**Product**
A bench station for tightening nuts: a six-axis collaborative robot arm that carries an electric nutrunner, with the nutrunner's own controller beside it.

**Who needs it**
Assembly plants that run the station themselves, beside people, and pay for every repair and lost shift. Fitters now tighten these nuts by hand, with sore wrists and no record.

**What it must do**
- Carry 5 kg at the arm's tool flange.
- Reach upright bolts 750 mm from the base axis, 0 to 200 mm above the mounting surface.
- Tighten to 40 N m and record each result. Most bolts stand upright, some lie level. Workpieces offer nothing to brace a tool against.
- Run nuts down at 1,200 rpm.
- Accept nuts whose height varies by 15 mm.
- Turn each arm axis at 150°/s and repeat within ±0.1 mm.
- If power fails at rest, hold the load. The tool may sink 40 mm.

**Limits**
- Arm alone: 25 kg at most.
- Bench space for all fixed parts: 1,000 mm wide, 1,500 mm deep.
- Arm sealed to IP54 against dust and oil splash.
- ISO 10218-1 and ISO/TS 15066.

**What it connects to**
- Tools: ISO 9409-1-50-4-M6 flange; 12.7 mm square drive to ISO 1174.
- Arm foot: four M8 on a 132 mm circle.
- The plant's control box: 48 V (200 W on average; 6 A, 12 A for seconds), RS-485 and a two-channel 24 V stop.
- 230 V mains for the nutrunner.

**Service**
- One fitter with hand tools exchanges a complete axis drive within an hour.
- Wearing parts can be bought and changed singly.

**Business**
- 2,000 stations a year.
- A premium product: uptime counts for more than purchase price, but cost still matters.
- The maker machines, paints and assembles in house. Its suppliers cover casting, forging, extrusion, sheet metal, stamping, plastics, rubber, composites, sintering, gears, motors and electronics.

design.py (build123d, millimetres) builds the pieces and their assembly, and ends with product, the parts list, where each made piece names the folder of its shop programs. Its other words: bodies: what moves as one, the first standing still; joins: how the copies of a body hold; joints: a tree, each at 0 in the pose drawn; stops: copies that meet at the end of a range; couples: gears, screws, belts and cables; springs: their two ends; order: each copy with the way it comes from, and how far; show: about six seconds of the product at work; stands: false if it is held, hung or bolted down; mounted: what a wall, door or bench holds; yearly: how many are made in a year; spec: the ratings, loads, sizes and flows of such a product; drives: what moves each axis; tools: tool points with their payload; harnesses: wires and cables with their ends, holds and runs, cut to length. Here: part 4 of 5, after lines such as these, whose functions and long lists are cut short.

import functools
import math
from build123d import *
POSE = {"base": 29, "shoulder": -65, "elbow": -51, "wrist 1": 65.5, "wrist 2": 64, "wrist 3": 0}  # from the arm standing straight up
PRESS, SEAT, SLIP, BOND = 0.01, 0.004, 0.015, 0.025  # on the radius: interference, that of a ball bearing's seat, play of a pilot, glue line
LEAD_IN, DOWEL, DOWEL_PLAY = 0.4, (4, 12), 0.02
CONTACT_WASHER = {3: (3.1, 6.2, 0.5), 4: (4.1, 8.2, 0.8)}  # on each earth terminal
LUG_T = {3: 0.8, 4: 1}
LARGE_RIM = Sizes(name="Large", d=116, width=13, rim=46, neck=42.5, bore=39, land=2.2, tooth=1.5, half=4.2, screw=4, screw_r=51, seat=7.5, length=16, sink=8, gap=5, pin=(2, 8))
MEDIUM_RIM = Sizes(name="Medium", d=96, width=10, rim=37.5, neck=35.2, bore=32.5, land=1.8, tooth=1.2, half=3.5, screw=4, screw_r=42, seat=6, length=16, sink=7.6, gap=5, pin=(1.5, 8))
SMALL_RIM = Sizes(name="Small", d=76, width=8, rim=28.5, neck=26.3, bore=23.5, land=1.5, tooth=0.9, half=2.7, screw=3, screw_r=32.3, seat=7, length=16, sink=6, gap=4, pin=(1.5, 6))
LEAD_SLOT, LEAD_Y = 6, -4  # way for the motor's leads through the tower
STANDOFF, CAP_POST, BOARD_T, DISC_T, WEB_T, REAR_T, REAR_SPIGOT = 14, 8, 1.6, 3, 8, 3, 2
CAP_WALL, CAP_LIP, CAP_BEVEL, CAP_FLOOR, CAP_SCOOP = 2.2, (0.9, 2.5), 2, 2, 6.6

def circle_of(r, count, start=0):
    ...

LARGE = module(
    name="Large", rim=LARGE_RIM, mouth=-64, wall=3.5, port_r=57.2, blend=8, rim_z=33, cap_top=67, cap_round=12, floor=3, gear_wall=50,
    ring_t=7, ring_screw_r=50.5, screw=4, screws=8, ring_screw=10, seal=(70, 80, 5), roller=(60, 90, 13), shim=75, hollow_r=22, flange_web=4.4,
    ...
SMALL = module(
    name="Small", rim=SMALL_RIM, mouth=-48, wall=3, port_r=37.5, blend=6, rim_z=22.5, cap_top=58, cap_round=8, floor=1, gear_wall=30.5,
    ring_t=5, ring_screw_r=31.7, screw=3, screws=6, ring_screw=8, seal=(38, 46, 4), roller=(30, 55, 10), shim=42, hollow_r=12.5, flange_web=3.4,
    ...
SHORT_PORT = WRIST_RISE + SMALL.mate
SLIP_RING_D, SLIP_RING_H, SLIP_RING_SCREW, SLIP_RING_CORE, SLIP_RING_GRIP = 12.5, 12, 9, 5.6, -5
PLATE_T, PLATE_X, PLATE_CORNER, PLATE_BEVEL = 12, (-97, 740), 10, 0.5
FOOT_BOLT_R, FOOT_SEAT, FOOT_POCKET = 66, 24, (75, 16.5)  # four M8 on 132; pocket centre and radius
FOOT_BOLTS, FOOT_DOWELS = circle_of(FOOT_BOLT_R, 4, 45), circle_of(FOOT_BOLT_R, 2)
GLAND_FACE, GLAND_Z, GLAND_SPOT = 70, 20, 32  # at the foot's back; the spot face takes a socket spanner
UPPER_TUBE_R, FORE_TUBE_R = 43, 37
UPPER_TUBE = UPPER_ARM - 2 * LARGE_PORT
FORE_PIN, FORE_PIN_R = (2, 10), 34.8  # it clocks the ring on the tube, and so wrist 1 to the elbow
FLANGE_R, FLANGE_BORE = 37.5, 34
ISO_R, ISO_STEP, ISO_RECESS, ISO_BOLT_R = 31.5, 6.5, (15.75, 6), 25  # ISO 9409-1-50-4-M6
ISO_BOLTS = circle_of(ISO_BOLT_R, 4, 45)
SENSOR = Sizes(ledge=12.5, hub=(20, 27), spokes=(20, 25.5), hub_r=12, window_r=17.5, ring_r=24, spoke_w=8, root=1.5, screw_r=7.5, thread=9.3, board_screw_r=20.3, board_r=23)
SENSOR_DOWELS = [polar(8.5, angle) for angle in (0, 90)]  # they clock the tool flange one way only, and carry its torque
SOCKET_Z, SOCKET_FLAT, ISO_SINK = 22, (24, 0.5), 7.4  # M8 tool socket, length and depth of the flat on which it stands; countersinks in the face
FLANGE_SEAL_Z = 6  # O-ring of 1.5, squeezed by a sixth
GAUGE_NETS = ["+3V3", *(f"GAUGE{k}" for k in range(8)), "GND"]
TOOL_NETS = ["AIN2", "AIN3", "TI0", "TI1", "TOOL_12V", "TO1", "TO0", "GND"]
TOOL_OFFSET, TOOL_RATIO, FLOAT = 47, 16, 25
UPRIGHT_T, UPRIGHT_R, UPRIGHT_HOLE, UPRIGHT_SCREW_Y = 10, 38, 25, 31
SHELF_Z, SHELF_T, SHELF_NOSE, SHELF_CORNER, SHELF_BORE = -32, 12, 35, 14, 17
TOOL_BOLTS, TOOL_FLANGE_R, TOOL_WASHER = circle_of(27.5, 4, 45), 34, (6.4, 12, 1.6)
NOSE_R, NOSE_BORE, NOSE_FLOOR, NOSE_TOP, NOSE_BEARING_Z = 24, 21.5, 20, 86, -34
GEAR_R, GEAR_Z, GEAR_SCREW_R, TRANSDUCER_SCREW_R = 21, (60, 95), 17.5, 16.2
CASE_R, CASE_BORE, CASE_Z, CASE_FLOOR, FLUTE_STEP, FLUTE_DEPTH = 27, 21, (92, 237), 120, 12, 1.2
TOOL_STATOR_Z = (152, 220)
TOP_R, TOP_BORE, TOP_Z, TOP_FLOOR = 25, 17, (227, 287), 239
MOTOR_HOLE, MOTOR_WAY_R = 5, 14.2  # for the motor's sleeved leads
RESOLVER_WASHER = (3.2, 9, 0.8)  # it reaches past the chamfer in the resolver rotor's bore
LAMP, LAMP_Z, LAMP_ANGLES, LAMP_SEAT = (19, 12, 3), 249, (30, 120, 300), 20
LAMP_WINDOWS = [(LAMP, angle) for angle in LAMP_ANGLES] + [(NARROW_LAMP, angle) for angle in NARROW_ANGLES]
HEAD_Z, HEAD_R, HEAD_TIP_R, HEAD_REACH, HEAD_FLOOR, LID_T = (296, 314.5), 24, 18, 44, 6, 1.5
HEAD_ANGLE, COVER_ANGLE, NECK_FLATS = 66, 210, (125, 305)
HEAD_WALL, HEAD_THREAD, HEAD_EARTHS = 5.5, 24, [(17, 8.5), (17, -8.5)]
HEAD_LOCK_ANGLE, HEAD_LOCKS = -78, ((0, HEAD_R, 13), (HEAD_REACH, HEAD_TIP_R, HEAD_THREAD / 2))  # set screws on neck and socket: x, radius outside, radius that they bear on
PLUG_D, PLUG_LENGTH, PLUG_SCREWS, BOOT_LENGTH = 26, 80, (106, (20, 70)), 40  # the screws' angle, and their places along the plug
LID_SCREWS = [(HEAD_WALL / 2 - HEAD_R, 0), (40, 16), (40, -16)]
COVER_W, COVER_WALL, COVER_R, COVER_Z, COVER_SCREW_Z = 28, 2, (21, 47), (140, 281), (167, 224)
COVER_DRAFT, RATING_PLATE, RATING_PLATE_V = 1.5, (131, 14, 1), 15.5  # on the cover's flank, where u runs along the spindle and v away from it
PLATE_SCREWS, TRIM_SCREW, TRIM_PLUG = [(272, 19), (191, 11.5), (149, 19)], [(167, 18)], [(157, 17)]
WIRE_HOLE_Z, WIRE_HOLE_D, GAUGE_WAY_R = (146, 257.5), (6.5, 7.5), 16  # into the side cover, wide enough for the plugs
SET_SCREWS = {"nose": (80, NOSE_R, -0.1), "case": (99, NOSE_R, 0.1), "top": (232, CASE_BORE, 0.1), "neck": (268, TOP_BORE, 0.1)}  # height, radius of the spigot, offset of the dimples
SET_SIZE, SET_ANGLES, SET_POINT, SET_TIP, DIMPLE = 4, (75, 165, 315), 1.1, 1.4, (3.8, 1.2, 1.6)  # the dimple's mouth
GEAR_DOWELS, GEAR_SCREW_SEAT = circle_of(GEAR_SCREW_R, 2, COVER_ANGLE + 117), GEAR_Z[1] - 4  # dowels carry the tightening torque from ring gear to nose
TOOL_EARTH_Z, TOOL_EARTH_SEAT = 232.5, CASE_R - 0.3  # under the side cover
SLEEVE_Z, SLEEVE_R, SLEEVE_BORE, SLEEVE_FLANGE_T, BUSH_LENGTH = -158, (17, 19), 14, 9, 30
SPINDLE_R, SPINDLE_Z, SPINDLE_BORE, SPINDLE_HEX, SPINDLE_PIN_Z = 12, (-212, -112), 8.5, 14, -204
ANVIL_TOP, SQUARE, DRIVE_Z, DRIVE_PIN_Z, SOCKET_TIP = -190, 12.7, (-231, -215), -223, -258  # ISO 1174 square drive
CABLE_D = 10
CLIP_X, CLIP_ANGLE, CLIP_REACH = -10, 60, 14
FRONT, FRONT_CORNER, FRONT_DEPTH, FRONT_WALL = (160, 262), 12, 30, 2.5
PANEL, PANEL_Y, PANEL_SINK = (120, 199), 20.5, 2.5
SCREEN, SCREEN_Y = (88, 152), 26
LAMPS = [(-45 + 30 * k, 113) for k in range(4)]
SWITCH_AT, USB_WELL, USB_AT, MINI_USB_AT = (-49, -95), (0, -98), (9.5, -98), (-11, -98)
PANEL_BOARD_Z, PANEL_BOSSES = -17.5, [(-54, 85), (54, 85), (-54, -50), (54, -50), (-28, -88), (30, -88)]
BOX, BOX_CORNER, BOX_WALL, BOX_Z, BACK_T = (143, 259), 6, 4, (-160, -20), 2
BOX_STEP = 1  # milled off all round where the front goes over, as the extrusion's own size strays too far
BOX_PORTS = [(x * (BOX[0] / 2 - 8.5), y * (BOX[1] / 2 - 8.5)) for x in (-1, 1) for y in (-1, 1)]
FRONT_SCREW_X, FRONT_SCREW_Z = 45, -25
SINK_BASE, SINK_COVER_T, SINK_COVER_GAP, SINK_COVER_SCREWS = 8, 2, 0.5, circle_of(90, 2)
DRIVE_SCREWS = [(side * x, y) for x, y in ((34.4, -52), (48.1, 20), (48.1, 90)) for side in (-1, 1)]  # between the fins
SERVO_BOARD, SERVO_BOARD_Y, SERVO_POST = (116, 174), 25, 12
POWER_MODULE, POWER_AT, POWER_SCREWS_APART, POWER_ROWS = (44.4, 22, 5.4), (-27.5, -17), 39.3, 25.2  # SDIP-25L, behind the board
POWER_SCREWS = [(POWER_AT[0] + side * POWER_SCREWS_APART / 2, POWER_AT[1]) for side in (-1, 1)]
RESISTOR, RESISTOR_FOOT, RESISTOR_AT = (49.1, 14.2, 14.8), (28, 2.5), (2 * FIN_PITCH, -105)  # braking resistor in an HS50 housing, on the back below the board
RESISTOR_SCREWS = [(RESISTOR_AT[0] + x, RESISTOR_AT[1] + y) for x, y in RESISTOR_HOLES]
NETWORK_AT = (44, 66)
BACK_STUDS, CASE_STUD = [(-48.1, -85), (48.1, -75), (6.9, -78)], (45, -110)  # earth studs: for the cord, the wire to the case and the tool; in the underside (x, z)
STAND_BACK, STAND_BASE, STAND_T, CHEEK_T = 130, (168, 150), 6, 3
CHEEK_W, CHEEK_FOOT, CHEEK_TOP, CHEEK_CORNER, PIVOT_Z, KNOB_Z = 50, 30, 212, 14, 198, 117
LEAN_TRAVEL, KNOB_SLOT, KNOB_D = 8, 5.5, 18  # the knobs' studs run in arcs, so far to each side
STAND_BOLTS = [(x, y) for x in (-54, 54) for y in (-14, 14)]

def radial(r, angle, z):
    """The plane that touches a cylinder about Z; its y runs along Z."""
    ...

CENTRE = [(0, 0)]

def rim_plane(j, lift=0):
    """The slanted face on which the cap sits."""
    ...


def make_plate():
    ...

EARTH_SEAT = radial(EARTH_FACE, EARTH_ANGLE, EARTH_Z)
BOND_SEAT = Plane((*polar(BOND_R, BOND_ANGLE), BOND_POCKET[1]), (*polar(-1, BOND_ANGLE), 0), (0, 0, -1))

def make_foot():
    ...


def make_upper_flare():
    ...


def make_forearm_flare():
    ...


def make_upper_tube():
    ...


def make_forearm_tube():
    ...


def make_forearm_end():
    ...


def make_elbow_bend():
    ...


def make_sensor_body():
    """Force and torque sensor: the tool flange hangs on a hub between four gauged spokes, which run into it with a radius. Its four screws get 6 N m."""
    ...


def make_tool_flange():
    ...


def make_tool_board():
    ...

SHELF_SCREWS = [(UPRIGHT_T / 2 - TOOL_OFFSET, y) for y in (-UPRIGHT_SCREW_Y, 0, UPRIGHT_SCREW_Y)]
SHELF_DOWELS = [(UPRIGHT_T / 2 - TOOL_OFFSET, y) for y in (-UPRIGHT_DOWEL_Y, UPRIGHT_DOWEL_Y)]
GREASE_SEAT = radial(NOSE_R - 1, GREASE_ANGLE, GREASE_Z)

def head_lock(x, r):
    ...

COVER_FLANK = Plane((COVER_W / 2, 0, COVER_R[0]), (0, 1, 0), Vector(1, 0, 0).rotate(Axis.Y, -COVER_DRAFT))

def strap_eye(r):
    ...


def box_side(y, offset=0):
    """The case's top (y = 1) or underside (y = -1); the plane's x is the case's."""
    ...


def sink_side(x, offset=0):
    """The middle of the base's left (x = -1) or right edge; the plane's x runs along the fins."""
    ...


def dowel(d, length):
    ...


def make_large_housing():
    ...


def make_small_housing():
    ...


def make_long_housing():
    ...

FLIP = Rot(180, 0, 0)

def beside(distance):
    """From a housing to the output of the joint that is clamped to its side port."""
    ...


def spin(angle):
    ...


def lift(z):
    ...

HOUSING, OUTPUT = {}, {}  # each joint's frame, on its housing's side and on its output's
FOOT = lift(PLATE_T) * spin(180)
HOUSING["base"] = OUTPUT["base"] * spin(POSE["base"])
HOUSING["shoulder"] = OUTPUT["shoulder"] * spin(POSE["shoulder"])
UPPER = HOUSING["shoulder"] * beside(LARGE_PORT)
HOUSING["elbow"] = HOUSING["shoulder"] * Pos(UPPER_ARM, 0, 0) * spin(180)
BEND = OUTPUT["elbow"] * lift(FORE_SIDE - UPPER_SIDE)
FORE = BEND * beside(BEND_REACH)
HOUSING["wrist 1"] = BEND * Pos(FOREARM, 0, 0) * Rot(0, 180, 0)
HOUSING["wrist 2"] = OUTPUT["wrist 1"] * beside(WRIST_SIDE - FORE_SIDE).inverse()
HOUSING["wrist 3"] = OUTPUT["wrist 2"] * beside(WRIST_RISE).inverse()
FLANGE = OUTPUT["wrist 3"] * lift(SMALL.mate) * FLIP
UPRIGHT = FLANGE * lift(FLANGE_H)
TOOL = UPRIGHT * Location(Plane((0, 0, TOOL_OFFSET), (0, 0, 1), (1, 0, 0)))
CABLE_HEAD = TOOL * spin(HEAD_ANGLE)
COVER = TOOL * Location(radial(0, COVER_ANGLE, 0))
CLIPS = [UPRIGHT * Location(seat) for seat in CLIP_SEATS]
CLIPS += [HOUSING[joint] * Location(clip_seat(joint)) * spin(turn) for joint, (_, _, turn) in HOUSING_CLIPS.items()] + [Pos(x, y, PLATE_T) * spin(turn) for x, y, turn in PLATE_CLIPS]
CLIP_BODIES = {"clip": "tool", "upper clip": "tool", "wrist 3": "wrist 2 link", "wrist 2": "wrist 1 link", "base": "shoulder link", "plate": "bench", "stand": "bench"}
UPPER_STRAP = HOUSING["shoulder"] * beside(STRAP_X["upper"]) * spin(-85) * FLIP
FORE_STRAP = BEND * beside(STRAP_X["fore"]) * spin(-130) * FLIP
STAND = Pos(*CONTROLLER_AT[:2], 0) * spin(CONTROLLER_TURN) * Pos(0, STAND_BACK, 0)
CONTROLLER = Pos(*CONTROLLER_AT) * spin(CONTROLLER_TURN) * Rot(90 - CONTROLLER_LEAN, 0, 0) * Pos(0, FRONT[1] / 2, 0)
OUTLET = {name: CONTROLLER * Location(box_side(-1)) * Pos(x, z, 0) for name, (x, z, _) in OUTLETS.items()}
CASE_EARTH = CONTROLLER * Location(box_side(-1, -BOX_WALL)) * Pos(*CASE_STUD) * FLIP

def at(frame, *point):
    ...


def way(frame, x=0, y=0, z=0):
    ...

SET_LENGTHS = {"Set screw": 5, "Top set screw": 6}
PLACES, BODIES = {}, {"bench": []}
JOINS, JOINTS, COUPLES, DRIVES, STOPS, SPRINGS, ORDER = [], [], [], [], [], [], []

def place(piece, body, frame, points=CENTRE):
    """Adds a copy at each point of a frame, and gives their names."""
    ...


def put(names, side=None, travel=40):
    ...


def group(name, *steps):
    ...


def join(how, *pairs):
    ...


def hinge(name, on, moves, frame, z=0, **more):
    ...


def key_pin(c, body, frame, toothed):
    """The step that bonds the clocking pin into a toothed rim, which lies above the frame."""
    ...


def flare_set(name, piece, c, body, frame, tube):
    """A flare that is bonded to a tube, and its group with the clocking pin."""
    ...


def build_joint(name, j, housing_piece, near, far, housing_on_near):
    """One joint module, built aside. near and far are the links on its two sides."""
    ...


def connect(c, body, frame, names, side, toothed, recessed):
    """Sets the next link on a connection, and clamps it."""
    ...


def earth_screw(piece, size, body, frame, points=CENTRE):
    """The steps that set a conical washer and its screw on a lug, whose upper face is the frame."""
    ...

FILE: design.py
def build_arm():
    plate, foot = place("Plate", "bench", Pos()), place("Foot", "bench", FOOT)
    dowels = place("Foot dowel", "bench", lift(PLATE_T - 7), FOOT_DOWELS)
    back = FOOT * Location(radial(GLAND_FACE, -90, GLAND_Z))
    foot_set = group("foot", put(foot), put(place("Foot gland", "bench", back), way(back, z=1)), *earth_screw("Foot earth screw", 4, "bench", FOOT * Location(EARTH_SEAT)),
                     *earth_screw("Cable earth screw", 4, "bench", FOOT * Location(BOND_SEAT) * lift(LUG_T[4])))
    ORDER.extend([put(plate), put(dowels, [0, 0, 1]), put(foot_set, [0, 0, 1]), put(place("Foot bolt", "bench", FOOT * lift(FOOT_SEAT), FOOT_BOLTS), [0, 0, 1], 110)])
    join("glue", (dowels, plate))

    base = build_joint("base", LARGE, "Large housing", "bench", "shoulder link", False)
    connect(LARGE_RIM, "bench", base.mate, base.whole, 1, base.flange, foot)
    shoulder = build_joint("shoulder", LARGE, "Large housing", "shoulder link", "upper arm", False)
    connect(LARGE_RIM, "shoulder link", shoulder.mate, shoulder.whole, 1, shoulder.flange, base.housing)
    upper, far_end = place("Upper tube", "upper arm", UPPER), UPPER * lift(UPPER_TUBE) * FLIP
    (near_flare, near_set), (far_flare, far_set) = (flare_set(name, "Upper flare", LARGE_RIM, "upper arm", frame, upper) for name, frame in (("shoulder flare", UPPER), ("elbow flare", far_end)))
    upper_set = group("upper tube", put(upper), put(near_set, way(UPPER, z=-1)), put(far_set, way(far_end, z=-1)))
    connect(LARGE_RIM, "upper arm", UPPER, upper_set, 1, near_flare, shoulder.housing)
    elbow = build_joint("elbow", LARGE, "Large housing", "upper arm", "forearm", True)
    connect(LARGE_RIM, "upper arm", far_end, elbow.whole, -1, far_flare, elbow.housing)
    bend = place("Elbow bend", "forearm", BEND)
    connect(LARGE_RIM, "forearm", elbow.mate, bend, -1, elbow.flange, bend)
    wrist_face = HOUSING["wrist 1"] * beside(SHORT_PORT)
    fore, end = place("Forearm tube", "forearm", FORE), place("Forearm end", "forearm", wrist_face)
    pin = place("Forearm pin", "forearm", wrist_face * lift(SMALL_RIM.width / 2), [(FORE_PIN_R, 0)])
    join("glue", (end, fore), (pin, end))
    end_set = group("forearm end", put(end), put(pin, way(wrist_face, z=-1), 15))
    root, root_set = flare_set("forearm flare", "Forearm flare", MEDIUM_RIM, "forearm", FORE, fore)
    fore_set = group("forearm tube", put(fore), put(root_set, way(FORE, z=-1)), put(end_set, way(FORE, z=1)), key_pin(SMALL_RIM, "forearm", wrist_face, end))
    connect(MEDIUM_RIM, "forearm", FORE, fore_set, 1, root, bend)
    first = build_joint("wrist 1", SMALL, "Small housing", "forearm", "wrist 1 link", True)
    connect(SMALL_RIM, "forearm", wrist_face, first.whole, -1, end, first.housing)
    second = build_joint("wrist 2", SMALL, "Long housing", "wrist 1 link", "wrist 2 link", True)
    connect(SMALL_RIM, first.out, first.mate, second.whole, -1, first.flange, second.housing)
    third = build_joint("wrist 3", SMALL, "Small housing", "wrist 2 link", "tool", True)
    connect(SMALL_RIM, second.out, second.mate, third.whole, -1, second.flange, third.housing)

    sensor, flange, foil = place("Sensor body", "tool", FLANGE), place("Tool flange", "tool", FLANGE), place("Gauge foil", "tool", FLANGE * lift(SENSOR.spokes[1]))
    out, inward, board_face = way(FLANGE, z=1), way(FLANGE, z=-1), FLANGE * lift(SENSOR.ledge) * FLIP
    pins = place("Torque dowel", "tool", FLANGE * lift(SENSOR.hub[1] + 1 - DOWEL[1] / 2), SENSOR_DOWELS)
    join("glue", (foil, sensor))
    join("press", (pins, sensor))
    flange_set = group("tool flange", put(sensor), put(pins, out, 15), put(foil, out, 15), {"put": place("Flange O ring", "tool", FLANGE * lift(FLANGE_SEAL_Z)), "in_place": "opened"}, put(flange, out),
                       put(place("Sensor screw", "tool", FLANGE * lift(SENSOR.hub[0]) * FLIP, circle_of(SENSOR.screw_r, 4, 45)), inward),
                       put(place("Tool socket", "tool", FLANGE * Location(radial(FLANGE_R - SOCKET_FLAT[1], 0, SOCKET_Z))), way(FLANGE, x=1), 15), put(place("Tool board", "tool", board_face), inward),
                       put(place("Board screw", "tool", board_face * lift(BOARD_T), circle_of(SENSOR.board_screw_r, 4, 45)), inward))
    connect(SMALL_RIM, "tool", third.mate, flange_set, -1, third.flange, sensor)

    modules = [base, shoulder, elbow, first, second, third]
    for m in modules:
        top, shell, sleeves = way(m.frame, z=1), place(f"{m.j.name} cap", m.case, m.frame), place("Cap sleeve", m.case, m.frame * lift(m.j.post_top), m.j.posts)
        cap_set = group(f"{m.name} cap", put(shell), put(sleeves, top, 15))
        join("press", (sleeves, shell))
        ORDER.extend([put(place(f"{m.j.name} gasket", m.case, m.frame * Location(rim_plane(m.j))), top, 70), put(cap_set, top, 70),
                      put(place("Cap screw", m.case, m.frame * lift(m.j.post_top + CAP_FLOOR), m.j.posts), top, 25)])
    return modules


def set_screws(which, piece="Set screw"):
    z, spigot, _ = SET_SCREWS[which]
    seats = [TOOL * Location(radial(spigot - SET_POINT + SET_LENGTHS[piece], angle, z)) for angle in SET_ANGLES]
    return [put(place(piece, "tool", seat), way(seat, z=1), 15) for seat in seats]


def build_nutrunner():
    up, down, side = way(TOOL, z=1), way(TOOL, z=-1), way(TOOL, x=1)

    def part(piece, body="tool", z=0, points=CENTRE):
        return place(piece, body, TOOL * lift(z), points)

    def bearings(piece, body, levels):
        return [part(f"{piece} inner", body, z) for z in levels], [part(f"{piece} outer", "tool", z) for z in levels]

    upright, pin = place("Bracket upright", "tool", UPRIGHT), place("Flange dowel", "tool", UPRIGHT * lift(-7), [(ISO_BOLT_R, 0)])
    ORDER.extend([put(pin, side), put(upright, side), put(place("Flange screw", "tool", UPRIGHT * lift(UPRIGHT_T - 6), ISO_BOLTS), side, 25)])

    shaft, motor_shaft, magnets = part("Drive shaft", "drive shaft"), part("Tool shaft", "tool rotor"), part("Tool rotor", "tool rotor", TOOL_STATOR_Z[0] + 6)
    low_in, low_out = bearings("Shaft bearing", "drive shaft", (NOSE_BEARING_Z, NOSE_BEARING_Z + 8))
    high_in, high_out = bearings("Tool motor bearing", "tool rotor", (CASE_FLOOR - 7, TOP_Z[0]))
    shaft_set = group("drive shaft", put(shaft), put(part("Spring washer", "drive shaft", NOSE_BEARING_Z - 2), up, 120), put(low_in[0] + low_out[0], up, 120), put(low_in[1] + low_out[1], up, 120))
    rotor_set = group("tool rotor", put(motor_shaft), put(magnets, up, 110), put(high_in[0] + high_out[0], down, 50), put(high_in[1] + high_out[1], up))
    tube, gauge = part("Transducer"), part("Torque gauge", z=NOSE_FLOOR + 15)
    low_pins, high_pins, shelf_pins = (part("Torque dowel", z=z - DOWEL[1] / 2, points=points) for z, points in ((NOSE_FLOOR, GEAR_DOWELS), (GEAR_Z[0], GEAR_DOWELS), (SHELF_Z, SHELF_DOWELS)))
    tube_set = group("transducer", put(tube), put(low_pins, down, 15), put(high_pins, up, 15), {"put": gauge, "in_place": "wound"})
    neck, head = part("Head neck"), place("Cable head", "tool", CABLE_HEAD)
    outlet = CABLE_HEAD * Pos(HEAD_REACH, 0, HEAD_Z[0]) * FLIP
    locks = [(piece, CABLE_HEAD * Location(head_lock(x, r + length))) for (x, _, r), piece, length in zip(HEAD_LOCKS, ("Neck lock screw", "Grub screw"), (10 + 4 * PRESS, 6))]
    head_set = group("cable head", put(head), put(neck, down), put(place("Head socket", "tool", outlet), down), *[put(place(piece, "tool", seat), way(seat, z=1), 15) for piece, seat in locks])
    cover, amplifier = place("Side cover", "tool", COVER), place("Amplifier", "tool", COVER * Pos(0, sum(COVER_SCREW_Z) / 2, COVER_R[1] - 10))
    flank, grease = COVER * Location(COVER_FLANK), TOOL * Location(GREASE_SEAT)
    on_plate, inside, off_flank = flank * lift(RATING_PLATE[2]), flank * lift(-COVER_WALL), way(flank, z=1)
    bung = place("Trim plug", "tool", on_plate, TRIM_PLUG)
    short_sleeves = place("Plate sleeve", "tool", inside, PLATE_SCREWS) + place("Trim sleeve", "tool", inside, TRIM_SCREW)
    long_sleeves = place("Cover sleeve", "tool", COVER * lift(CASE_R), [(0, z) for z in COVER_SCREW_Z])
    cover_set = group("side cover", put(cover), put(long_sleeves, way(COVER, z=1)), put(short_sleeves, off_flank), put(place("Rating plate", "tool", flank), off_flank),
                      put(place("Plate screw", "tool", on_plate, PLATE_SCREWS) + place("Trim screw", "tool", on_plate, TRIM_SCREW), off_flank), put(bung, off_flank),
                      put(place("Plate nut", "tool", inside * lift(-1.6), PLATE_SCREWS) + place("Trim nut", "tool", inside * lift(-2.4), TRIM_SCREW), way(flank, z=-1), 4), put(amplifier, way(COVER, z=-1)))
    nose, case, top, coils = part("Tool nose"), part("Motor case"), part("Tool top"), part("Tool stator")
    carrier, sun = part("Planet carrier", "drive shaft"), part("Sun gear", "tool rotor")
    resolver, resolver_rotor, lamps = part("Resolver stator", z=TOP_FLOOR), part("Resolver rotor", "tool rotor", TOP_FLOOR + 1), part("Lamp ring", z=LAMP_Z - 4)
    seats = [TOOL * Location(radial(LAMP_SEAT, angle, LAMP_Z)) for _, angle in LAMP_WINDOWS]
    lenses = [place("Lens" if size is LAMP else "Narrow lens", "tool", seat) for (size, _), seat in zip(LAMP_WINDOWS, seats)]
    runner = group(
        "nutrunner", put(nose), put(place("Grub screw", "tool", grease), way(grease, z=1), 15),
        put(tube_set, up, 80), put(part("Transducer screw", z=NOSE_FLOOR + 6, points=circle_of(TRANSDUCER_SCREW_R, 4, COVER_ANGLE)), up, 80), put(shaft_set, down, 120),
        put(part("Ring gear") + carrier + sun, up), put(part("Gear screw", z=GEAR_SCREW_SEAT, points=circle_of(GEAR_SCREW_R, 4, COVER_ANGLE + 45)), up, 50),
        put(part("Gear case"), up), *set_screws("nose"), put(case, up), *set_screws("case"), put(coils, up, 100), put(rotor_set, up, 160),
        put(part("Tool wave washer", z=TOP_Z[0] + 7), up), put(top, up), *set_screws("top", "Top set screw"),
        put(resolver_rotor, up, 60), put(part("Resolver washer", "tool rotor", TOP_FLOOR + 12), up, 60),
        put(part("Resolver screw", "tool rotor", TOP_FLOOR + 12 + RESOLVER_WASHER[2]), up, 60), put(resolver, up, 60), put(lamps, up, 60), *[put(window, way(seat, z=1), 10) for window, seat in zip(lenses, seats)],
        put(head_set, up), *set_screws("neck", "Top set screw"), *earth_screw("Tool earth screw", 3, "tool", COVER * Pos(0, TOOL_EARTH_Z, TOOL_EARTH_SEAT + LUG_T[3])),
        *earth_screw("Tool earth screw", 3, "tool", CABLE_HEAD * lift(HEAD_Z[0] + HEAD_FLOOR + LUG_T[3]), HEAD_EARTHS), put(cover_set, way(COVER, z=1)),
        put(place("Cover screw", "tool", COVER * lift(COVER_R[1]), [(0, z) for z in COVER_SCREW_Z]), way(COVER, z=1)),
        put(place("Head lid", "tool", CABLE_HEAD * lift(HEAD_Z[1])), up), put(place("Lid screw", "tool", CABLE_HEAD * lift(HEAD_Z[1] + LID_T), LID_SCREWS), up))

    sleeve, bush, spindle, anvil = part("Sleeve"), part("Spindle bush", z=SLEEVE_Z), part("Spindle", "spindle"), part("Anvil", "spindle")
    spring = part("Float spring", "drive shaft", SPINDLE_Z[1])
    anvil_pin = place("Anvil pin", "spindle", TOOL * Location(radial(-11, 0, SPINDLE_PIN_Z)))
    floating = group("floating spindle", put(sleeve), put(bush, down), put(spindle, up, 190), put(anvil, down), put(anvil_pin, side),
                     {"put": part("Spindle O ring", "spindle", SPINDLE_PIN_Z), "in_place": "opened"}, put(spring, up, 90))
    shelf, bolt_seat = part("Bracket shelf"), SHELF_Z - SHELF_T - SLEEVE_FLANGE_T - TOOL_WASHER[2]
    whole = group("tool on its shelf", put(runner), put(shelf, down, 140), put(floating, down, 140),
                  put(part("Tool washer", z=bolt_seat, points=TOOL_BOLTS), down), put(place("Tool bolt", "tool", TOOL * lift(bolt_seat) * FLIP, TOOL_BOLTS), down),
                  put(part("Impact socket", "spindle"), down, 20), put(place("Socket pin", "spindle", TOOL * Location(radial(-12, 0, DRIVE_PIN_Z))), side),
                  {"put": part("Socket O ring", "spindle", DRIVE_PIN_Z), "in_place": "opened"})
    ORDER.extend([put(whole, side), put(shelf_pins, down, 20), put(place("Shelf screw", "tool", TOOL * lift(SHELF_Z - SHELF_T) * FLIP, SHELF_SCREWS), down, 150),
                  put(place("Head plug", "tool", outlet * lift(10)) + place("Plug boot", "tool", outlet * lift(10 + PLUG_LENGTH)), down, 15)])
    for clip, body in zip(CLIPS, CLIP_BODIES.values()):
        ORDER.extend([put(place("Cable clip", body, clip), way(clip, z=1)), put(place("Clip screw", body, clip * lift(3)), way(clip, z=1))])
    for piece, body, frame, on in (("Upper strap", "upper arm", UPPER_STRAP, "Upper tube-1"), ("Forearm strap", "forearm", FORE_STRAP, "Forearm tube-1")):
        ORDER.append({"put": place(piece, body, frame), "in_place": "tied"})
        join("clamp", ([f"{piece}-1"], [on]))  # drawn tight and held by its ratchet
    join("press", (low_in[0] + low_in[1], shaft), (high_in[0] + high_in[1], motor_shaft), (neck, head), (bush, sleeve), (anvil_pin, spindle), (bung + short_sleeves + long_sleeves, cover))
    join("glue", (magnets, motor_shaft), (coils, case), (gauge + low_pins + high_pins, tube), (shelf_pins, shelf), (pin, upright), (amplifier, cover), (resolver + lamps + sum(lenses, []), top))

    hinge("spindle", "tool", "drive shaft", TOOL, NOSE_BEARING_Z + 8)
    hinge("tool rotor", "tool", "tool rotor", TOOL, TOOL_STATOR_Z[0])
    JOINTS.append({"name": "float", "type": "slide", "on": "drive shaft", "moves": "spindle", "at": at(TOOL, 0, 0, SPINDLE_Z[1] - 10), "axis": up, "range": [0, FLOAT]})
    COUPLES.append({"follows": "tool rotor", "drive": "spindle", "ratio": TOOL_RATIO, "between": sun + carrier, "unit": True})
    # The tool has no reaction bar. The controller holds steady torque and the tool's weight together within the 14 N m of a wrist, and gives more only in pulses of 6 ms,
    # 50 ms apart, which the 0.1 kg m2 of tool and wrist 3 take up in part: of 45 N m the gear of wrist 2 feels 31 to 35, and it bears 36 repeatedly.
    # Pulses start only once the transducer reads the seating torque, and so never with the socket free.
    # On a level bolt the tool's weight adds up to 7 N m at wrist 2, and up to 10 at wrist 1: the full 45 is given there only with the weight straight over or under
    # the axis that takes the reaction, where it adds none.
    DRIVES.append({"joint": "spindle", "by": coils + magnets, "rated": 13, "peak": 45, "speed": 9000})
    STOPS.extend([{"joint": "float", "at": 0, "between": spindle + bush}, {"joint": "float", "at": FLOAT, "between": anvil + shaft}])
    SPRINGS.append({"copy": spring[0], "from": ["spindle", at(TOOL, 0, 0, SPINDLE_Z[1])], "to": ["drive shaft", at(TOOL, 0, 0, NOSE_BEARING_Z - 2)]})


def build_controller():
    front_way, back_way, panel_back = way(CONTROLLER, z=1), way(CONTROLLER, z=-1), -PANEL_SINK - FRONT_WALL

    def part(piece, z=0, points=CENTRE):
        return place(piece, "controller", CONTROLLER * lift(z), points)

    def from_behind(piece, z, points, travel=25):
        return put(place(piece, "controller", CONTROLLER * lift(z) * FLIP, [(x, -y) for x, y in points]), back_way, travel)

    board, front, display, switch = part("Panel board", PANEL_BOARD_Z - BOARD_T), part("Controller front"), part("Display", panel_back, [(0, SCREEN_Y)]), part("Power switch", -PANEL_SINK, [SWITCH_AT])
    keypad = part("Keypad", panel_back)
    soldered = (part("Green lamp", PANEL_BOARD_Z, LAMPS[::2]) + part("Blue lamp", PANEL_BOARD_Z, LAMPS[1:2]) + part("Red lamp", PANEL_BOARD_Z, LAMPS[3:])
                + part("USB socket", PANEL_BOARD_Z, [USB_AT]) + part("Mini USB socket", PANEL_BOARD_Z, [MINI_USB_AT]))
    board_set = group("panel board", put(board), put(soldered, front_way, 10))
    front_set = group("controller front", put(front), put(display, back_way), put(keypad, back_way), put(switch, front_way), put(board_set, back_way),
                      from_behind("Panel screw", PANEL_BOARD_Z - BOARD_T, PANEL_BOSSES))
    outside, on_board = BOX_Z[0] - BACK_T, BOX_Z[0] + SERVO_POST + BOARD_T
    servo, power, network = part("Servo board", BOX_Z[0] + SERVO_POST), part("Power module", BOX_Z[0], [POWER_AT]), part("Network module", on_board, [NETWORK_AT])
    servo_set = group("servo board", put(servo), put(power, back_way, 10), put(network, front_way, 10))
    back_set = group("controller back", put(part("Controller back", outside)), from_behind("Earth screw", outside, BACK_STUDS), put(part("Earth nut", BOX_Z[0], BACK_STUDS), front_way),
                     put(part("Servo post", BOX_Z[0], DRIVE_SCREWS), front_way), put(part("Heat sink", outside), back_way), from_behind("Drive screw", outside - SINK_BASE, DRIVE_SCREWS, 85),
                     put(servo_set, front_way), put(part("Servo board screw", on_board, DRIVE_SCREWS), front_way), put(part("Power module screw", BOX_Z[0] + POWER_MODULE[2], POWER_SCREWS), front_way),
                     put(part("Braking resistor", BOX_Z[0], [RESISTOR_AT]), front_way), put(part("Resistor screw", BOX_Z[0] + RESISTOR_FOOT[1], RESISTOR_SCREWS), front_way),
                     put(part("Sink cover", outside), back_way, 80),
                     *[put(place("Sink cover screw", "controller", CONTROLLER * lift(outside) * Location(sink_side(x, SINK_COVER_T)), SINK_COVER_SCREWS), way(CONTROLLER, x=x), 15) for x in (-1, 1)])
    fittings = [put(place(piece, "controller", OUTLET[key]), way(OUTLET[key], z=1)) for piece, key in (("Controller socket", "tool"), ("Mains gland", "mains"), ("Stop gland", "stop"), ("Network socket", "net"))]
    front_screws = [put(place("Front screw", "controller", CONTROLLER * Location(box_side(y, FRONT_WALL - BOX_STEP)), [(x, -y * FRONT_SCREW_Z) for x in (-FRONT_SCREW_X, FRONT_SCREW_X)]), way(CONTROLLER, y=y), 15)
                    for y in (-1, 1)]
    inward, on_lug = way(CASE_EARTH, z=1), 3.2 + LUG_T[4]
    terminals = [step for piece, z in (("Earth washer", on_lug), ("Earth nut", on_lug + CONTACT_WASHER[4][2])) for step in (
        put(part(piece, BOX_Z[0] + z, BACK_STUDS), front_way), {"put": place(piece, "controller", CASE_EARTH * lift(z)), "path": [[15 * v for v in inward], [110 * v for v in front_way]]})]
    whole = group("controller", put(part("Controller case")), *fittings, *[put(place("Gland nut", "controller", OUTLET[key] * lift(-BOX_WALL - 5)), inward, 15) for key in ("mains", "stop")],
                  put(place("Earth screw", "controller", CASE_EARTH * lift(-BOX_WALL) * FLIP), way(CASE_EARTH, z=-1)), put(place("Earth nut", "controller", CASE_EARTH), inward, 15), put(back_set, back_way, 80),
                  *terminals, from_behind("Back screw", outside, BOX_PORTS), put(front_set, front_way), *front_screws)
    join("solder", (soldered, board), (power + network, servo))
    join("glue", (display, front))
    join("snap", (switch, front))

    sides, up = [STAND * spin(turn) * Pos(BOX[0] / 2, 0, 0) for turn in (0, 180)], [0, 0, 1]
    cheeks = [place("Stand cheek", "bench", side * lift(STAND_T)) for side in sides]
    pivots, knobs = ([place(piece, "controller", side * Location(radial(x, 0, z))) for side in sides] for piece, x, z in (("Pivot screw", 0, PIVOT_Z), ("Knob", CHEEK_T, KNOB_Z)))
    ORDER.extend([put(place("Stand base", "bench", STAND), up), *(put(cheek, up) for cheek in cheeks), put(place("Stand bolt", "bench", STAND * lift(STAND_T + CHEEK_T), STAND_BOLTS), up), put(whole, up, 150)])
    ORDER.extend(put(screw, way(side, x=1), 15) for screws in (pivots, knobs) for screw, side in zip(screws, sides))
    ORDER.append(put(place("Controller plug", "controller", OUTLET["tool"] * lift(8)), way(OUTLET["tool"], z=1), 15))
    # With both knobs eased, the controller swings on the pivot screws.
    hinge("lean", "bench", "controller", sides[0] * Location(radial(CHEEK_T / 2, 0, PIVOT_Z)), range=[-LEAN_TRAVEL, LEAN_TRAVEL], holds_by=knobs[0] + cheeks[0])
    STOPS.extend({"joint": "lean", "at": side * LEAN_TRAVEL, "between": knobs[0] + cheeks[0]} for side in (-1, 1))


MODULES = build_arm()
build_nutrunner()
build_controller()

# ================================================================ wiring
# Arm: 48 V, 6 A (12 A for seconds) and an RS-485 bus come from the control box, which is left out; its stop button and contactors cut this rail, and the brakes drop.
#   One four-wire bus runs from the foot's gland through the hollow shafts, from board to board, and over a slip ring to the tool board. A grommet or a clip holds it at each plug.
#   At full speed a wrist draws 1.4 A at its rated torque and 2.9 at its peak, losses and brake included, and the tool board 0.15. So wrist 1 takes in 4.4 A (8.8 for seconds)
#   through a plug for 10 A, and hands on 3 A (5.9) through a slow fuse of 6.3 A and a plug for 6 A. The slip ring has a socket of its own, behind a fuse of 1 A.
#   The robot cable's earth core ends on a screw under the foot.
#   The bus plugs don't pass the hollow shafts: their contacts are clicked in once the wires are through, and drawn again to change a joint.
#   Each drive board makes 12 V and 3.3 V. Its bridge feeds the motor through J3 (large 8 A, 11.5 for seconds; small 1.5 and 2.3), and Q7 holds the brake solenoid.
#   One processor runs the motor by the motor's encoder. A second watches output encoder and currents, and can take the 12 V from gate drivers and brake.
#   The tool board reads the force sensor's gauges at J2, and gives six signals and 12 V, switched and limited to 0.55 A, to the M8 socket at J3.
# Nutrunner: 230 V, 5 A goes through the two-pole switch to the servo board, which has the fuse. The cord's earth ends on a stud of the back, on which power module and heat sink
#   are bolted bare; a wire joins a second stud to that of the case, and a third earths the tool cable. Its earth core ends on a screw in the cable head, and a wire joins head and motor case.
#   The stop cable brings both 24 V channels of the control box's stop circuit to the board's safe torque off, so the same stop button cuts the spindle.
#   The tool cable carries the motor (200 V, 7.2 A; 26 A in pulses, which heat as 6.4 A do), the resolver, and 24 V, 0.1 A for lamps and torque amplifier.
#   When the spindle brakes, a chopper puts the braking resistor across the link. The link stays charged for four minutes after the mains is off.
#   The servo board gives 5 V, 0.6 A to panel board and display.
# Robot cable, mains cord, stop cable and network cable go on to their plugs, and are cut short here
HARNESSES = []
BUS = (("+48V", "red"), ("GND", "black"), ("BUS_A", "white"), ("BUS_B", "orange"))
PHASES = (("U", "blue"), ("V", "green"), ("W", "yellow"))
REFS = {"tube": "J1", "port": "J2", "motor": "J3"}
COLOURS = ["white", "brown", "green", "yellow", "grey", "pink", "blue", "red", "violet", "black"]
RUNNER_NETS = {"motor": ["U", "V", "W"], "earth": ["PE"], "resolver": ["R1", "R2", "S1", "S2", "S3", "S4"], "amplifier": ["+24V", "0V", "TORQUE_A", "TORQUE_B"], "lamps": ["LAMP", "LAMP_0V"]}
STOP_NETS = ["STO_A", "STO_A_0V", "STO_B", "STO_B_0V"]
BRAKING_NETS = ["+325V", "CHOP"]
TOOL_AMPS, MAINS_AMPS, ARM_AMPS, WRIST_AMPS = 7.2, 5, 6, (4.4, 3, 1.6)
CUT = {  # free lengths of the runs
    "Robot cable": [95, 39, 295, 27, 85], "Bus to shoulder": [31, 205, 27], "Bus to elbow": [31, 400, 31], "Bus to wrist 1": [27, 555, 28], "Bus to wrist 2": [40, 165, 28], "Bus to wrist 3": [40, 140, 28],
    **{f"Motor leads, {name}": [40 if "wrist" in name else 46] for name in POSE}, "Slip ring, fixed leads": [28], "Slip ring, turning leads": [125], "Gauge leads": [35], "Tool socket leads": [47],
    "Socket motor": [16], "Socket earth": [21], "Socket resolver": [38], "Socket lamps": [50],
    "Nutrunner motor": [100], "Nutrunner earth": [85], "Nutrunner resolver": [70], "Nutrunner amplifier": [215], "Nutrunner lamps": [75],
    "Torque gauge leads": [156], "Tool cable": [35, 220, 33, 810, 694, 820, 645, 800, 910, 700, 440], "Mains cord": [385, 29, 120, 135], "Case earth": [90], "Switched mains": [235], "Drive to tool socket": [31, 90, 135, 115],
    "Braking leads": [150], "Stop cable": [365, 29, 175], "Drive to panel": [200], "Display leads": [65], "Network, inside": [205], "Network cable": [460]}


def harness(name, after, ends, runs, wires=(), cables=(), holds=None, cover=None):
    """Each run is (start, points on its way, end)."""
    runs = [[start, length, *points, end] for (start, points, end), length in zip(runs, CUT[name])]
    entries = {"after": after, "ends": ends, "holds": holds, "runs": [{"via": run, "cover": cover} for run in runs] if cover else runs, "wires": list(wires), "cables": list(cables)}
    HARNESSES.append({"name": name, **{k: v for k, v in entries.items() if v}})


def led(frame, *points):
    return [at(frame, *p) for p in points]


def end(on, by, frame, point, out, row=None, **more):
    return {**({"on": on} if on else {}), "by": by, "at": at(frame, *point), "out": way(frame, *out), **({"row": way(frame, *row)} if row else {}), **more}


def hold(by, frame, point, along):
    return {**({"by": by} if by else {}), "at": at(frame, *point), "along": way(frame, *along)}


def plug(board, ref, **more):
    return {"board": board, "ref": ref, **more}


def pin_to_pin(nets, size, amps, a="a", b="b"):
    return [[net, f"{a}.{k + 1}", f"{b}.{k + 1}", f"{size} {'green-yellow' if net == 'PE' else COLOURS[k]}", amps] for k, net in enumerate(nets)]


def bus_wires(power, signal, amps, plus="+48V"):
    """Beyond a wrist's fuse, the plus has a name of its own."""
    return [[net if k else plus, f"a.{k + 1}", f"b.{k + 1}", f"AWG{power if k < 2 else signal} PTFE flex {colour}", amps if k < 2 else 0.05] for k, (net, colour) in enumerate(BUS)]


def way_out(m, socket):
    """From a bus socket out of its joint module, down the hollow shaft or past the board's flat to the side port: the way to its hold, the hold, and the way on."""
    j, y = m.j, m.j.sockets["port"][1]
    if socket == "tube":
        arch = [(-7, 0, 8)] if j is LARGE else [(-17, -12, 5), (-9, -9, 10), (-3, -3, 10)]
        return led(m.frame * lift(j.board_top), *arch), hold(m.grommet[0], m.frame, (0, 0, j.board_z + BOARD_T / 2), (0, 0, -1)), led(m.frame, (0, 0, 0), (0, 0, j.tube_z - 2))
    clip = hold(m.clip, m.frame, (*j.clip_at, j.deck - REAR_T / 2), (0, 0, -1))
    return led(m.frame, (j.flat + 4, y + 2, j.board_z)), clip, led(m.frame, (j.gear_wall + 3, y + 4, 9), (j.gear_wall + 9, y + 4, 0))


def wire_arm():
    base, shoulder, elbow, first, second, third = MODULES
    gland = FOOT * Location(radial(GLAND_FACE, -90, GLAND_Z))
    near, grip, onward = way_out(base, "tube")
    ends = {"box": end(None, "open", gland, (0, 0, 110), (0, 0, -1)), "a": hold("strip", gland, (0, 0, -24), (0, 0, -1)), "b": plug(base.board, "J1", fitted_in_place=True, after="@base joint"),
            "earth": end("Cable earth screw-1", "ring M4", FOOT * Location(BOND_SEAT), (0, 0, 0), (1, 0, 0), (0, 0, 1))}
    cores = [[net, str(k + 1), str(k + 1), colour, ARM_AMPS if k < 2 else 0.05] for k, (net, colour) in enumerate((*BUS, ("PE", "green-yellow")))]
    harness("Robot cable", "Cable earth screw-1", ends,
            [("box", [], "gland"), ("gland", [], "a"), ("a", led(FOOT, (25, -15, 22), (22, 22, 30), (-5, 20, 50), (0, 0, 85)) + onward[::-1], "grip"), ("grip", near, "b"),
             ("a", led(FOOT, (8, -22, 12), (28, -12, 6)), "earth")], [*bus_wires(18, 22, ARM_AMPS), ["PE", "a.5", "earth.1", "0.75 mm2 green-yellow"]],
            [{"kind": "5x0.75 screened cable", "d": 8, "from": "box", "to": "a", "cores": cores}],
            {"gland": hold("Foot gland-1", gland, (0, 0, 15), (0, 0, -1)), "grip": {**grip, "after": "@base joint"}})
    links = ((base, "port", shoulder, "tube", led(base.frame, (60, 4, -16), (66, -10, -9)), (18, 22, ARM_AMPS)), (shoulder, "port", elbow, "port", led(UPPER, (0, 0, UPPER_TUBE / 2)), (18, 22, ARM_AMPS)),
             (elbow, "tube", first, "port", led(BEND, (15, 0, 20), (80, 0, 0), (300, 0, 0)), (18, 22, WRIST_AMPS[0])),
             (first, "tube", second, "port", [], (20, 22, WRIST_AMPS[1], "BUS_OUT>+48V")), (second, "tube", third, "port", [], (20, 22, WRIST_AMPS[2], "BUS_OUT>+48V")))
    for a, a_socket, b, b_socket, between, sizes in links:
        (a_near, a_grip, a_onward), (b_near, b_grip, b_onward) = way_out(a, a_socket), way_out(b, b_socket)
        harness(f"Bus to {b.name}", f"@{b.name} joint", {"a": plug(a.board, REFS[a_socket], fitted_in_place=True), "b": plug(b.board, REFS[b_socket], fitted_in_place=True)},
                [("a", a_near, "grip a"), ("grip a", a_onward + between + b_onward[::-1], "grip b"), ("grip b", b_near, "b")], bus_wires(*sizes), holds={"grip a": a_grip, "grip b": b_grip}, cover="twisted")
    for m in MODULES:
        j, y = m.j, m.j.sockets["motor"][1]
        z, size, amps = j.stack_z + j.stack + j.winding / 2, *((18, 8) if j is LARGE else (22, 1.5))
        harness(f"Motor leads, {m.name}", f"@{m.name} board", {"a": end(m.windings, "lead", m.frame, (j.stator_r - 2.3, LEAD_Y, z), (1, 0, 0), (0, 1, 0), pitch=1.7), "b": plug(m.board, "J3", fitted_in_place=True)},
                [("a", led(m.frame, (j.flat + 6, LEAD_Y, j.deck), (j.flat + 5, y, j.board_z)), "b")], [[net, f"a.{k + 1}", f"b.{k + 1}", f"AWG{size} PTFE {colour}", amps] for k, (net, colour) in enumerate(PHASES)])

    deck, board = third.frame * lift(SMALL.board_top), FLANGE * lift(SENSOR.ledge - BOARD_T) * FLIP
    harness("Slip ring, fixed leads", "@wrist 3 board", {"a": plug(third.board, "J4"), "b": end("Slip ring-1", "lead", deck, (0, -SLIP_RING_D / 2, 9.5), (0, -1, 0), (1, 0, 0), pitch=0.9)},
            [("a", led(deck, (-10, -10, 11), (-6, -15, 11), (-1, -12, 10)), "b")], bus_wires(26, 26, 0.5, "RING_48V>+48V"))
    harness("Slip ring, turning leads", "@wrist 3 joint", {"a": end("Slip ring rotor-1", "lead", deck, (0, 0, -7), (0, 0, -1), (1, 0, 0), pitch=0.9), "b": plug("Tool board-1", "J1", fitted_in_place=True)},
            [("a", led(third.frame, (0, 0, 0), (0, 0, SMALL.tube_z - 1)) + led(FLANGE, (7, 0, -4), (5, 8, -3), (-5, 6, -2)), "b")], bus_wires(26, 26, 0.5), cover="sleeve")
    hole = SENSOR.hub_r + 2.5
    harness("Gauge leads", "Tool board-1", {"a": end("Gauge foil-1", "lead", FLANGE, (-hole, 0, SENSOR.spokes[1]), (0, 0, -1), (0, 1, 0), pitch=0.55), "b": plug("Tool board-1", "J2", fitted_in_place=True)},
            [("a", led(board, (-hole, 0, -1), (-hole, 0, 7), (-11, 0, 10.5)), "b")], pin_to_pin(GAUGE_NETS, "AWG32 PTFE", 0.02))
    harness("Tool socket leads", "Tool board-1", {"a": end("Tool socket-1", "lead", FLANGE, (FLANGE_R - 4.5, 0, SOCKET_Z), (-1, 0, 0), (0, 1, 0), pitch=0.6), "b": plug("Tool board-1", "J3", fitted_in_place=True)},
            [("a", led(FLANGE, (19, 0, SOCKET_Z)) + led(board, (hole, 0, -1), (hole, 0, 7), (11, 0, 10.5)), "b")], pin_to_pin(TOOL_NETS, "AWG30 PTFE", 0.5))


def wire_nutrunner():
    cover, leads, down, up, across = TOOL * spin(COVER_ANGLE), TOOL * spin(HEAD_ANGLE - 60), (0, 0, -1), (0, 0, 1), (0, 1, 0)
    amplifier = cover * Pos(COVER_R[1] - 7, 0, sum(COVER_SCREW_Z) / 2)
    nets = sum(RUNNER_NETS.values(), [])
    floor, face = HEAD_Z[0] + HEAD_FLOOR, CABLE_HEAD * Pos(HEAD_REACH, 0, HEAD_Z[0] + 5)

    def pigtail(x, y, pitch):
        return end("Head socket-1", "lead", face, (x, y, 0), up, across, pitch=pitch)

    def wires(unit):
        return pin_to_pin(RUNNER_NETS[unit], *{"motor": ("AWG18 PTFE", TOOL_AMPS), "earth": ("AWG18 PTFE", 0)}.get(unit, ("AWG30 PTFE", 0.1)))

    # The socket comes with its leads. Motor, resolver and lamps meet them in three unlike plug pairs under the head's lid, and the amplifier has sockets of its own.
    units = (("motor", "MR30", (20, -3, 6), pigtail(-2, -2, 2), end("Tool stator-1", "lead", leads, (MOTOR_WAY_R, 0, TOOL_STATOR_Z[1]), up, across, pitch=1.8),
              led(CABLE_HEAD, (0, -3, HEAD_Z[0] + 3)) + led(leads, (5, 0, 280), (7, 0, 262), (13.2, 0, 251), (MOTOR_WAY_R, 0, 236)), "sleeve"),
             ("resolver", "PicoBlade 6", (14, 8.5, 10), pigtail(3, 2.5, 0.8), end("Resolver stator-1", "lead", TOOL * spin(110), (8, 0, TOP_FLOOR + 13), up, across, pitch=0.8),
              led(CABLE_HEAD, (2, 5, HEAD_Z[0] + 3)), "twisted"),
             ("lamps", "PicoBlade 2", (4, -13, 10), pigtail(3.5, -4.5, 0.8), end("Lamp ring-1", "lead", TOOL * spin(300), (TOP_BORE - 0.8, 0, LAMP_Z + 3), (-1, 0, 1), across, pitch=1),
              led(CABLE_HEAD, (-6, -9, floor + 8), (-5, -5, HEAD_Z[0])), None))
    for unit, kind, (x, y, z), socket, far, points, wrap in units:
        harness(f"Socket {unit}", "@side cover", {"a": socket, "b": end(None, kind, CABLE_HEAD, (x, y, floor + z), (1, 0, 0), across, mates=f"Nutrunner {unit}.a", body="tool")}, [("a", [], "b")], wires(unit))
        harness(f"Nutrunner {unit}", "@side cover", {"a": end(None, kind, CABLE_HEAD, (x, y, floor + z), (-1, 0, 0), across, mates=f"Socket {unit}.b", body="tool", fitted_in_place=unit == "motor"), "b": far},
                [("a", points, "b")], wires(unit), cover=wrap)
    rings = [end(f"Tool earth screw-{k + 2}", "ring M3", CABLE_HEAD, (*xy, floor), out, up) for k, (xy, out) in enumerate(zip(HEAD_EARTHS, ((1, -0.15, 0), (-1, 0.1, 0))))]
    harness("Socket earth", "Tool earth screw-3", {"a": pigtail(-1, 4.5, 2), "b": rings[0]}, [("a", led(CABLE_HEAD, (38, 6, floor + 6)), "b")], wires("earth"))
    harness("Nutrunner earth", "Tool earth screw-3", {"a": rings[1], "b": end("Tool earth screw-1", "ring M3", cover, (TOOL_EARTH_SEAT, 0, TOOL_EARTH_Z), up, (1, 0, 0))},
            [("a", led(CABLE_HEAD, (-3, -6, floor - 2), (-6, 0, HEAD_Z[0] - 6)) + led(cover, (10, -1, 261), (21, -1, WIRE_HOLE_Z[1])), "b")], wires("earth"))
    harness("Nutrunner amplifier", "Tool earth screw-3", {"a": pigtail(5.5, -1, 0.8), "b": end("Amplifier-1", "PicoBlade 4", amplifier, (0, 4, 15), up, across)},
            [("a", led(CABLE_HEAD, (44, -1, floor + 10.5), (10, 0, floor + 11), (-2, 2, floor + 8), (-4, 3, HEAD_Z[0]))
              + led(cover, (5, 0, 280), (9, 0, 260), (21, 1, WIRE_HOLE_Z[1]), (35, -3, 268), (40, 6, 260), (38, 7.5, COVER_SCREW_Z[1])), "b")], wires("amplifier"), cover="twisted")
    harness("Torque gauge leads", "Tool earth screw-3", {"a": end("Torque gauge-1", "lead", cover, (9.4, 0, NOSE_FLOOR + 22), (1, 0, 1), across, pitch=0.8),
                                                         "b": end("Amplifier-1", "JST SH 4", amplifier, (0, -5, -15), down, across)},
            [("a", led(cover, (17, 0, 56), (18.5, 0, 80), (17.5, 0, 100), (GAUGE_WAY_R, 0, 115), (18, 0, 128), (18, 0, 140), (24, 0, WIRE_HOLE_Z[0]), (35, -3, 150), (38, -7.5, COVER_SCREW_Z[0])), "b")],
            pin_to_pin(["EXC_P", "EXC_N", "SIG_P", "SIG_N"], "AWG30 PTFE", 0.02), cover="sleeve")

    # The tool cable is a hybrid of four power cores under a screen of their own and six twisted pairs. Its screens are clamped in both plugs, and drained by pin 17.
    outlet = CABLE_HEAD * Pos(HEAD_REACH, 0, HEAD_Z[0] - 10 - PLUG_LENGTH)
    ends = {"tool": end("Head socket-1", "M23 17", outlet, (0, 0, 0), down, drawn="Head plug-1"),
            "controller": end("Controller socket-1", "M23 17", OUTLET["tool"], (0, 0, 56), up, drawn="Controller plug-1")}
    holds = {"boot": hold("Plug boot-1", outlet, (0, 0, 5 - BOOT_LENGTH), down),
             **{name: hold(f"Cable clip-{k + 1}", CLIPS[k], (CLIP_REACH, 0, CABLE_D / 2 + 1.5), across) for k, name in enumerate(CLIP_BODIES)},
             "forearm": hold("Forearm strap-1", FORE_STRAP, (strap_eye(FORE_TUBE_R), 0, 0), up), "upper arm": hold("Upper strap-1", UPPER_STRAP, (strap_eye(UPPER_TUBE_R), 0, 0), up)}
    harness("Tool cable", None, ends,
            [("tool", [], "boot"), ("boot", led(TOOL, (5, 42, 105), (-32, 32, 66), (-54, -8, 44)), "upper clip"), ("upper clip", [], "clip"),
             ("clip", [[284, -799, 209], [268, -785, 153], [249, -745, 114], [242, -687, 116], [258, -650, 159], [292, -642, 207], [341, -637, 242], [383, -609, 274], [376, -574, 318], [322, -581, 334], [285, -626, 320]], "wrist 3"),
             ("wrist 3", [[246, -757, 330], [257, -790, 284], [277, -755, 241], [286, -696, 227], [288, -638, 209], [288, -588, 174], [278, -557, 124], [249, -566, 73], [215, -613, 65], [202, -655, 106], [208, -671, 164]], "wrist 2"),
             ("wrist 2", [[222, -653, 261], [233, -607, 299], [246, -551, 319], [263, -492, 323], [285, -437, 312], [317, -394, 283], [357, -379, 241], [390, -410, 202], [390, -469, 198], [358, -507, 231], [317, -506, 275], [280, -477, 314]], "forearm"),
             ("forearm", [[212, -378, 410], [113, -320, 470], [17, -270, 435], [-14, -235, 378], [-27, -205, 322]], "upper arm"),
             ("upper arm", [[-100, -80, 250], [-135, 0, 195], [-150, 35, 120], [-120, 70, 72], [-55, 98, 52], [10, 102, 50], [60, 90, 90]], "base"),
             ("base", [[-80, 110, 150], [-40, 200, 50], [100, 200, 20], [230, 160, 18]], "plate"),
             ("plate", [[500, -170, 17.5], [590, -400, 17.5]], "stand"), ("stand", [[540, -720, 17.5], [545, -800, 18], [570, -870, 16], [562, -925, 16]], "controller")],
            cables=[{"kind": "4x1 + 6x2x0.14 screened robot cable", "d": CABLE_D, "from": "tool", "to": "controller",
                     "cores": [[net, str(k + 1), str(k + 1), ("green-yellow" if net == "PE" else COLOURS[k % 10]) + (" 1 mm2" if k < 4 else " 0.14 mm2"), TOOL_AMPS if k < 3 else 0.1]
                               for k, net in enumerate(nets + ["SCREEN"])]}], holds=holds)


def stripped(gland):
    """Where a cable's jacket ends, inside the controller."""
    return {**hold("strip", gland, (0, 0, -16), (0, 0, -1)), "body": "controller"}


def wire_controller():
    c, front, back, up, down, row = CONTROLLER, (0, 0, 1), (0, 0, -1), (0, 1, 0), (0, -1, 0), (1, 0, 0)
    face, inlet, tabs = BOX_Z[0] + SERVO_POST + BOARD_T, OUTLET["mains"], c * Pos(*SWITCH_AT, -PANEL_SINK - 14)
    mains = (("L", "brown"), ("N", "blue"), ("PE", "green-yellow"))
    ends = {"wall": end(None, "open", STAND, (-20, 290, PLATE_T + 3), down), "cord": stripped(inlet), "switch": end("Power switch-1", "spade 4.8", tabs, (-4, 0, 0), back, up, pitch=7),
            "earth": end("Earth screw-1", "ring M4", c, (*BACK_STUDS[0], BOX_Z[0] + 3.2), row, front)}
    harness("Mains cord", "@controller back", ends,
            [("wall", led(STAND, (-20, 90, 20), (-26, 5, 30)), "gland"), ("gland", [], "cord"), ("cord", led(c, (-35, -85, -95), (-55, -75, -60)), "switch"), ("cord", led(c, (-26, -88, -130)), "earth")],
            [[net, f"cord.{k + 1}", "earth.1" if net == "PE" else f"switch.{k + 1}", f"0.75 mm2 {colour}", MAINS_AMPS * (k < 2)] for k, (net, colour) in enumerate(mains)],
            [{"kind": "3x0.75 mains cable", "d": 6, "from": "wall", "to": "cord", "cores": [[net, str(k + 1), str(k + 1), colour, MAINS_AMPS * (k < 2)] for k, (net, colour) in enumerate(mains)]}],
            {"gland": hold("Mains gland-1", inlet, (0, 0, 13), back)})
    harness("Case earth", "@controller back", {"a": end("Earth screw-2", "ring M4", c, (*BACK_STUDS[1], BOX_Z[0] + 3.2), (-1, 0, 0), front), "b": end("Earth screw-4", "ring M4", CASE_EARTH, (0, 0, 3.2), (-1, 0, 0), front)},
            [("a", led(c, (22, -98, -134)), "b")], pin_to_pin(["PE"], "0.75 mm2", 0))
    harness("Switched mains", "@controller back", {"a": end("Power switch-1", "spade 4.8", tabs, (4, 0, 0), back, up, pitch=7), "b": plug("Servo board-1", "J1")},
            [("a", led(c, (-44, -85, -55), (-44, -20, -70), (-45, 60, -90)), "b")], [[f"{net}_ON", f"a.{k + 1}", f"b.{k + 1}", f"0.75 mm2 {colour}", MAINS_AMPS] for k, (net, colour) in enumerate(mains[:2])])
    nets, outlet = sum(RUNNER_NETS.values(), []) + ["SCREEN"], OUTLET["tool"]
    pins = {str(k + 1): at(outlet, x, y, -5) for k, (x, y) in enumerate(circle_of(3, 4) + circle_of(7.5, 13))}
    harness("Drive to tool socket", "@controller back",
            {"socket": end("Controller socket-1", "lead", outlet, (0, 0, -5), back, pins=pins), "power": plug("Servo board-1", "J2"), "signals": plug("Servo board-1", "J3"),
             "earth": end("Earth screw-3", "ring M4", c, (*BACK_STUDS[2], BOX_Z[0] + 3.2), (-1, 0, 0), front)},
            [("socket", [], "fork"), ("fork", led(c, (-12, -60, -95)), "power"), ("fork", led(c, (15, -65, -90), (48, -38, -110)), "signals"), ("fork", led(c, (-20, -80, -110), (-22, -78, -145)), "earth")],
            pin_to_pin(nets[:3], "AWG18 PTFE", TOOL_AMPS, "socket", "power") + [["PE", "socket.4", "earth.1", "0.75 mm2 green-yellow", 0]]
            + [[net, f"socket.{k + 5}", f"signals.{k + 1}", f"AWG26 {COLOURS[k % 10]}", 0.1] for k, net in enumerate(net + ">GND" * (net in ("0V", "SCREEN")) for net in nets[4:])],
            holds={"fork": hold(None, c, (-14, -97, -64), (0, 1, -1.5))}, cover="twisted")
    resistor = c * Pos(*RESISTOR_AT, BOX_Z[0])
    harness("Braking leads", "@controller back", {"a": end("Braking resistor-1", "lead", resistor, (-RESISTOR[0] / 2, 0, RESISTOR[2] / 2), (-1, 0, 0), up, pitch=5), "b": plug("Servo board-1", "J6")},
            [("a", led(c, (-12, -92, -150), (-6, -68, -128), (-3, -42, -108)), "b")], pin_to_pin(BRAKING_NETS, "AWG18 PTFE 600 V", 0.6))
    stop = OUTLET["stop"]
    harness("Stop cable", "@controller back",
            {"box": end(None, "open", STAND, (-5, 290, PLATE_T + 3), down), "a": stripped(stop), "b": plug("Servo board-1", "J4", fitted_in_place=True)},
            [("box", led(STAND, (-8, 110, 18), (-4, 30, 32)), "gland"), ("gland", [], "a"), ("a", led(c, (12, -60, -118), (28, 5, -100)), "b")], pin_to_pin(STOP_NETS, "0.25 mm2", 0.05),
            [{"kind": "4x0.25 cable", "d": 6, "from": "box", "to": "a", "cores": [[net, str(k + 1), str(k + 1), COLOURS[k], 0.05] for k, net in enumerate(STOP_NETS)]}],
            {"gland": hold("Stop gland-1", stop, (0, 0, 13), back)})
    for name, ref, far, points, serial in (("Drive to panel", "J1", plug("Servo board-1", "J5"), [(30, -35, -55), (45, 30, -90)], "DRIVE"),
                                           ("Display leads", "J2", end("Display-1", "lead", c, (SCREEN[0] / 2 + 5, 30, -9.5), row, up, pitch=1.3), [(63, 30, -17), (58, 30, -38)], "LCD")):
        harness(name, "@controller back" if ref == "J1" else "@panel board", {"a": plug("Panel board-1", ref), "b": far}, [("a", led(c, *(points if ref == "J1" else points[::-1])), "b")],
                pin_to_pin(["+5V", "GND", f"{serial}_TX", f"{serial}_RX"], "AWG26", 0.6))
    harness("Network, inside", "@controller back", {"a": end("Network socket-1", "RJ45", OUTLET["net"], (0, 0, -14), back, row), "b": end("Network module-1", "RJ45", c, (*NETWORK_AT, face + 18), front, row)},
            [("a", led(c, (50, -20, -48), (48, 45, -60)), "b")], cables=[{"kind": "Cat6 patch cable", "d": 4, "from": "a", "to": "b"}])
    harness("Network cable", None, {"a": end("Network socket-1", "RJ45", OUTLET["net"], (0, 0, 2), front, row), "b": end(None, "open", STAND, (35, 290, PLATE_T + 2.5), down)},
            [("a", led(STAND, (42, -82, 60), (8, -50, 24), (12, 60, 19)), "b")], cables=[{"kind": "Cat6 patch cable, beige", "d": 5, "from": "a", "to": "b"}])


wire_arm()
wire_nutrunner()
wire_controller()


def copies(name, piece):
    return [frame * piece for frame in PLACES[name]]


if __name__ == "__main__":
    assembly = Compound(children=[
        *copies("Plate", make_plate()),  # Plate
        *copies("Foot", make_foot()),  # Foot
        *copies("Large housing", make_large_housing()),  # Large housing
        *copies("Small housing", make_small_housing()),  # Small housing
        *copies("Long housing", make_long_housing()),  # Long housing
        *copies("Upper tube", make_upper_tube()),  # Upper tube
        *copies("Upper flare", make_upper_flare()),  # Upper flare
        *copies("Elbow bend", make_elbow_bend()),  # Elbow bend
        *copies("Forearm tube", make_forearm_tube()),  # Forearm tube
        *copies("Forearm flare", make_forearm_flare()),  # Forearm flare
        *copies("Forearm end", make_forearm_end()),  # Forearm end
        *copies("Forearm pin", dowel(*FORE_PIN)),  # Forearm pin
        *copies("Sensor body", make_sensor_body()),  # Sensor body
        *copies("Tool flange", make_tool_flange()),  # Tool flange
        *copies("Tool board", make_tool_board()),  # Tool board
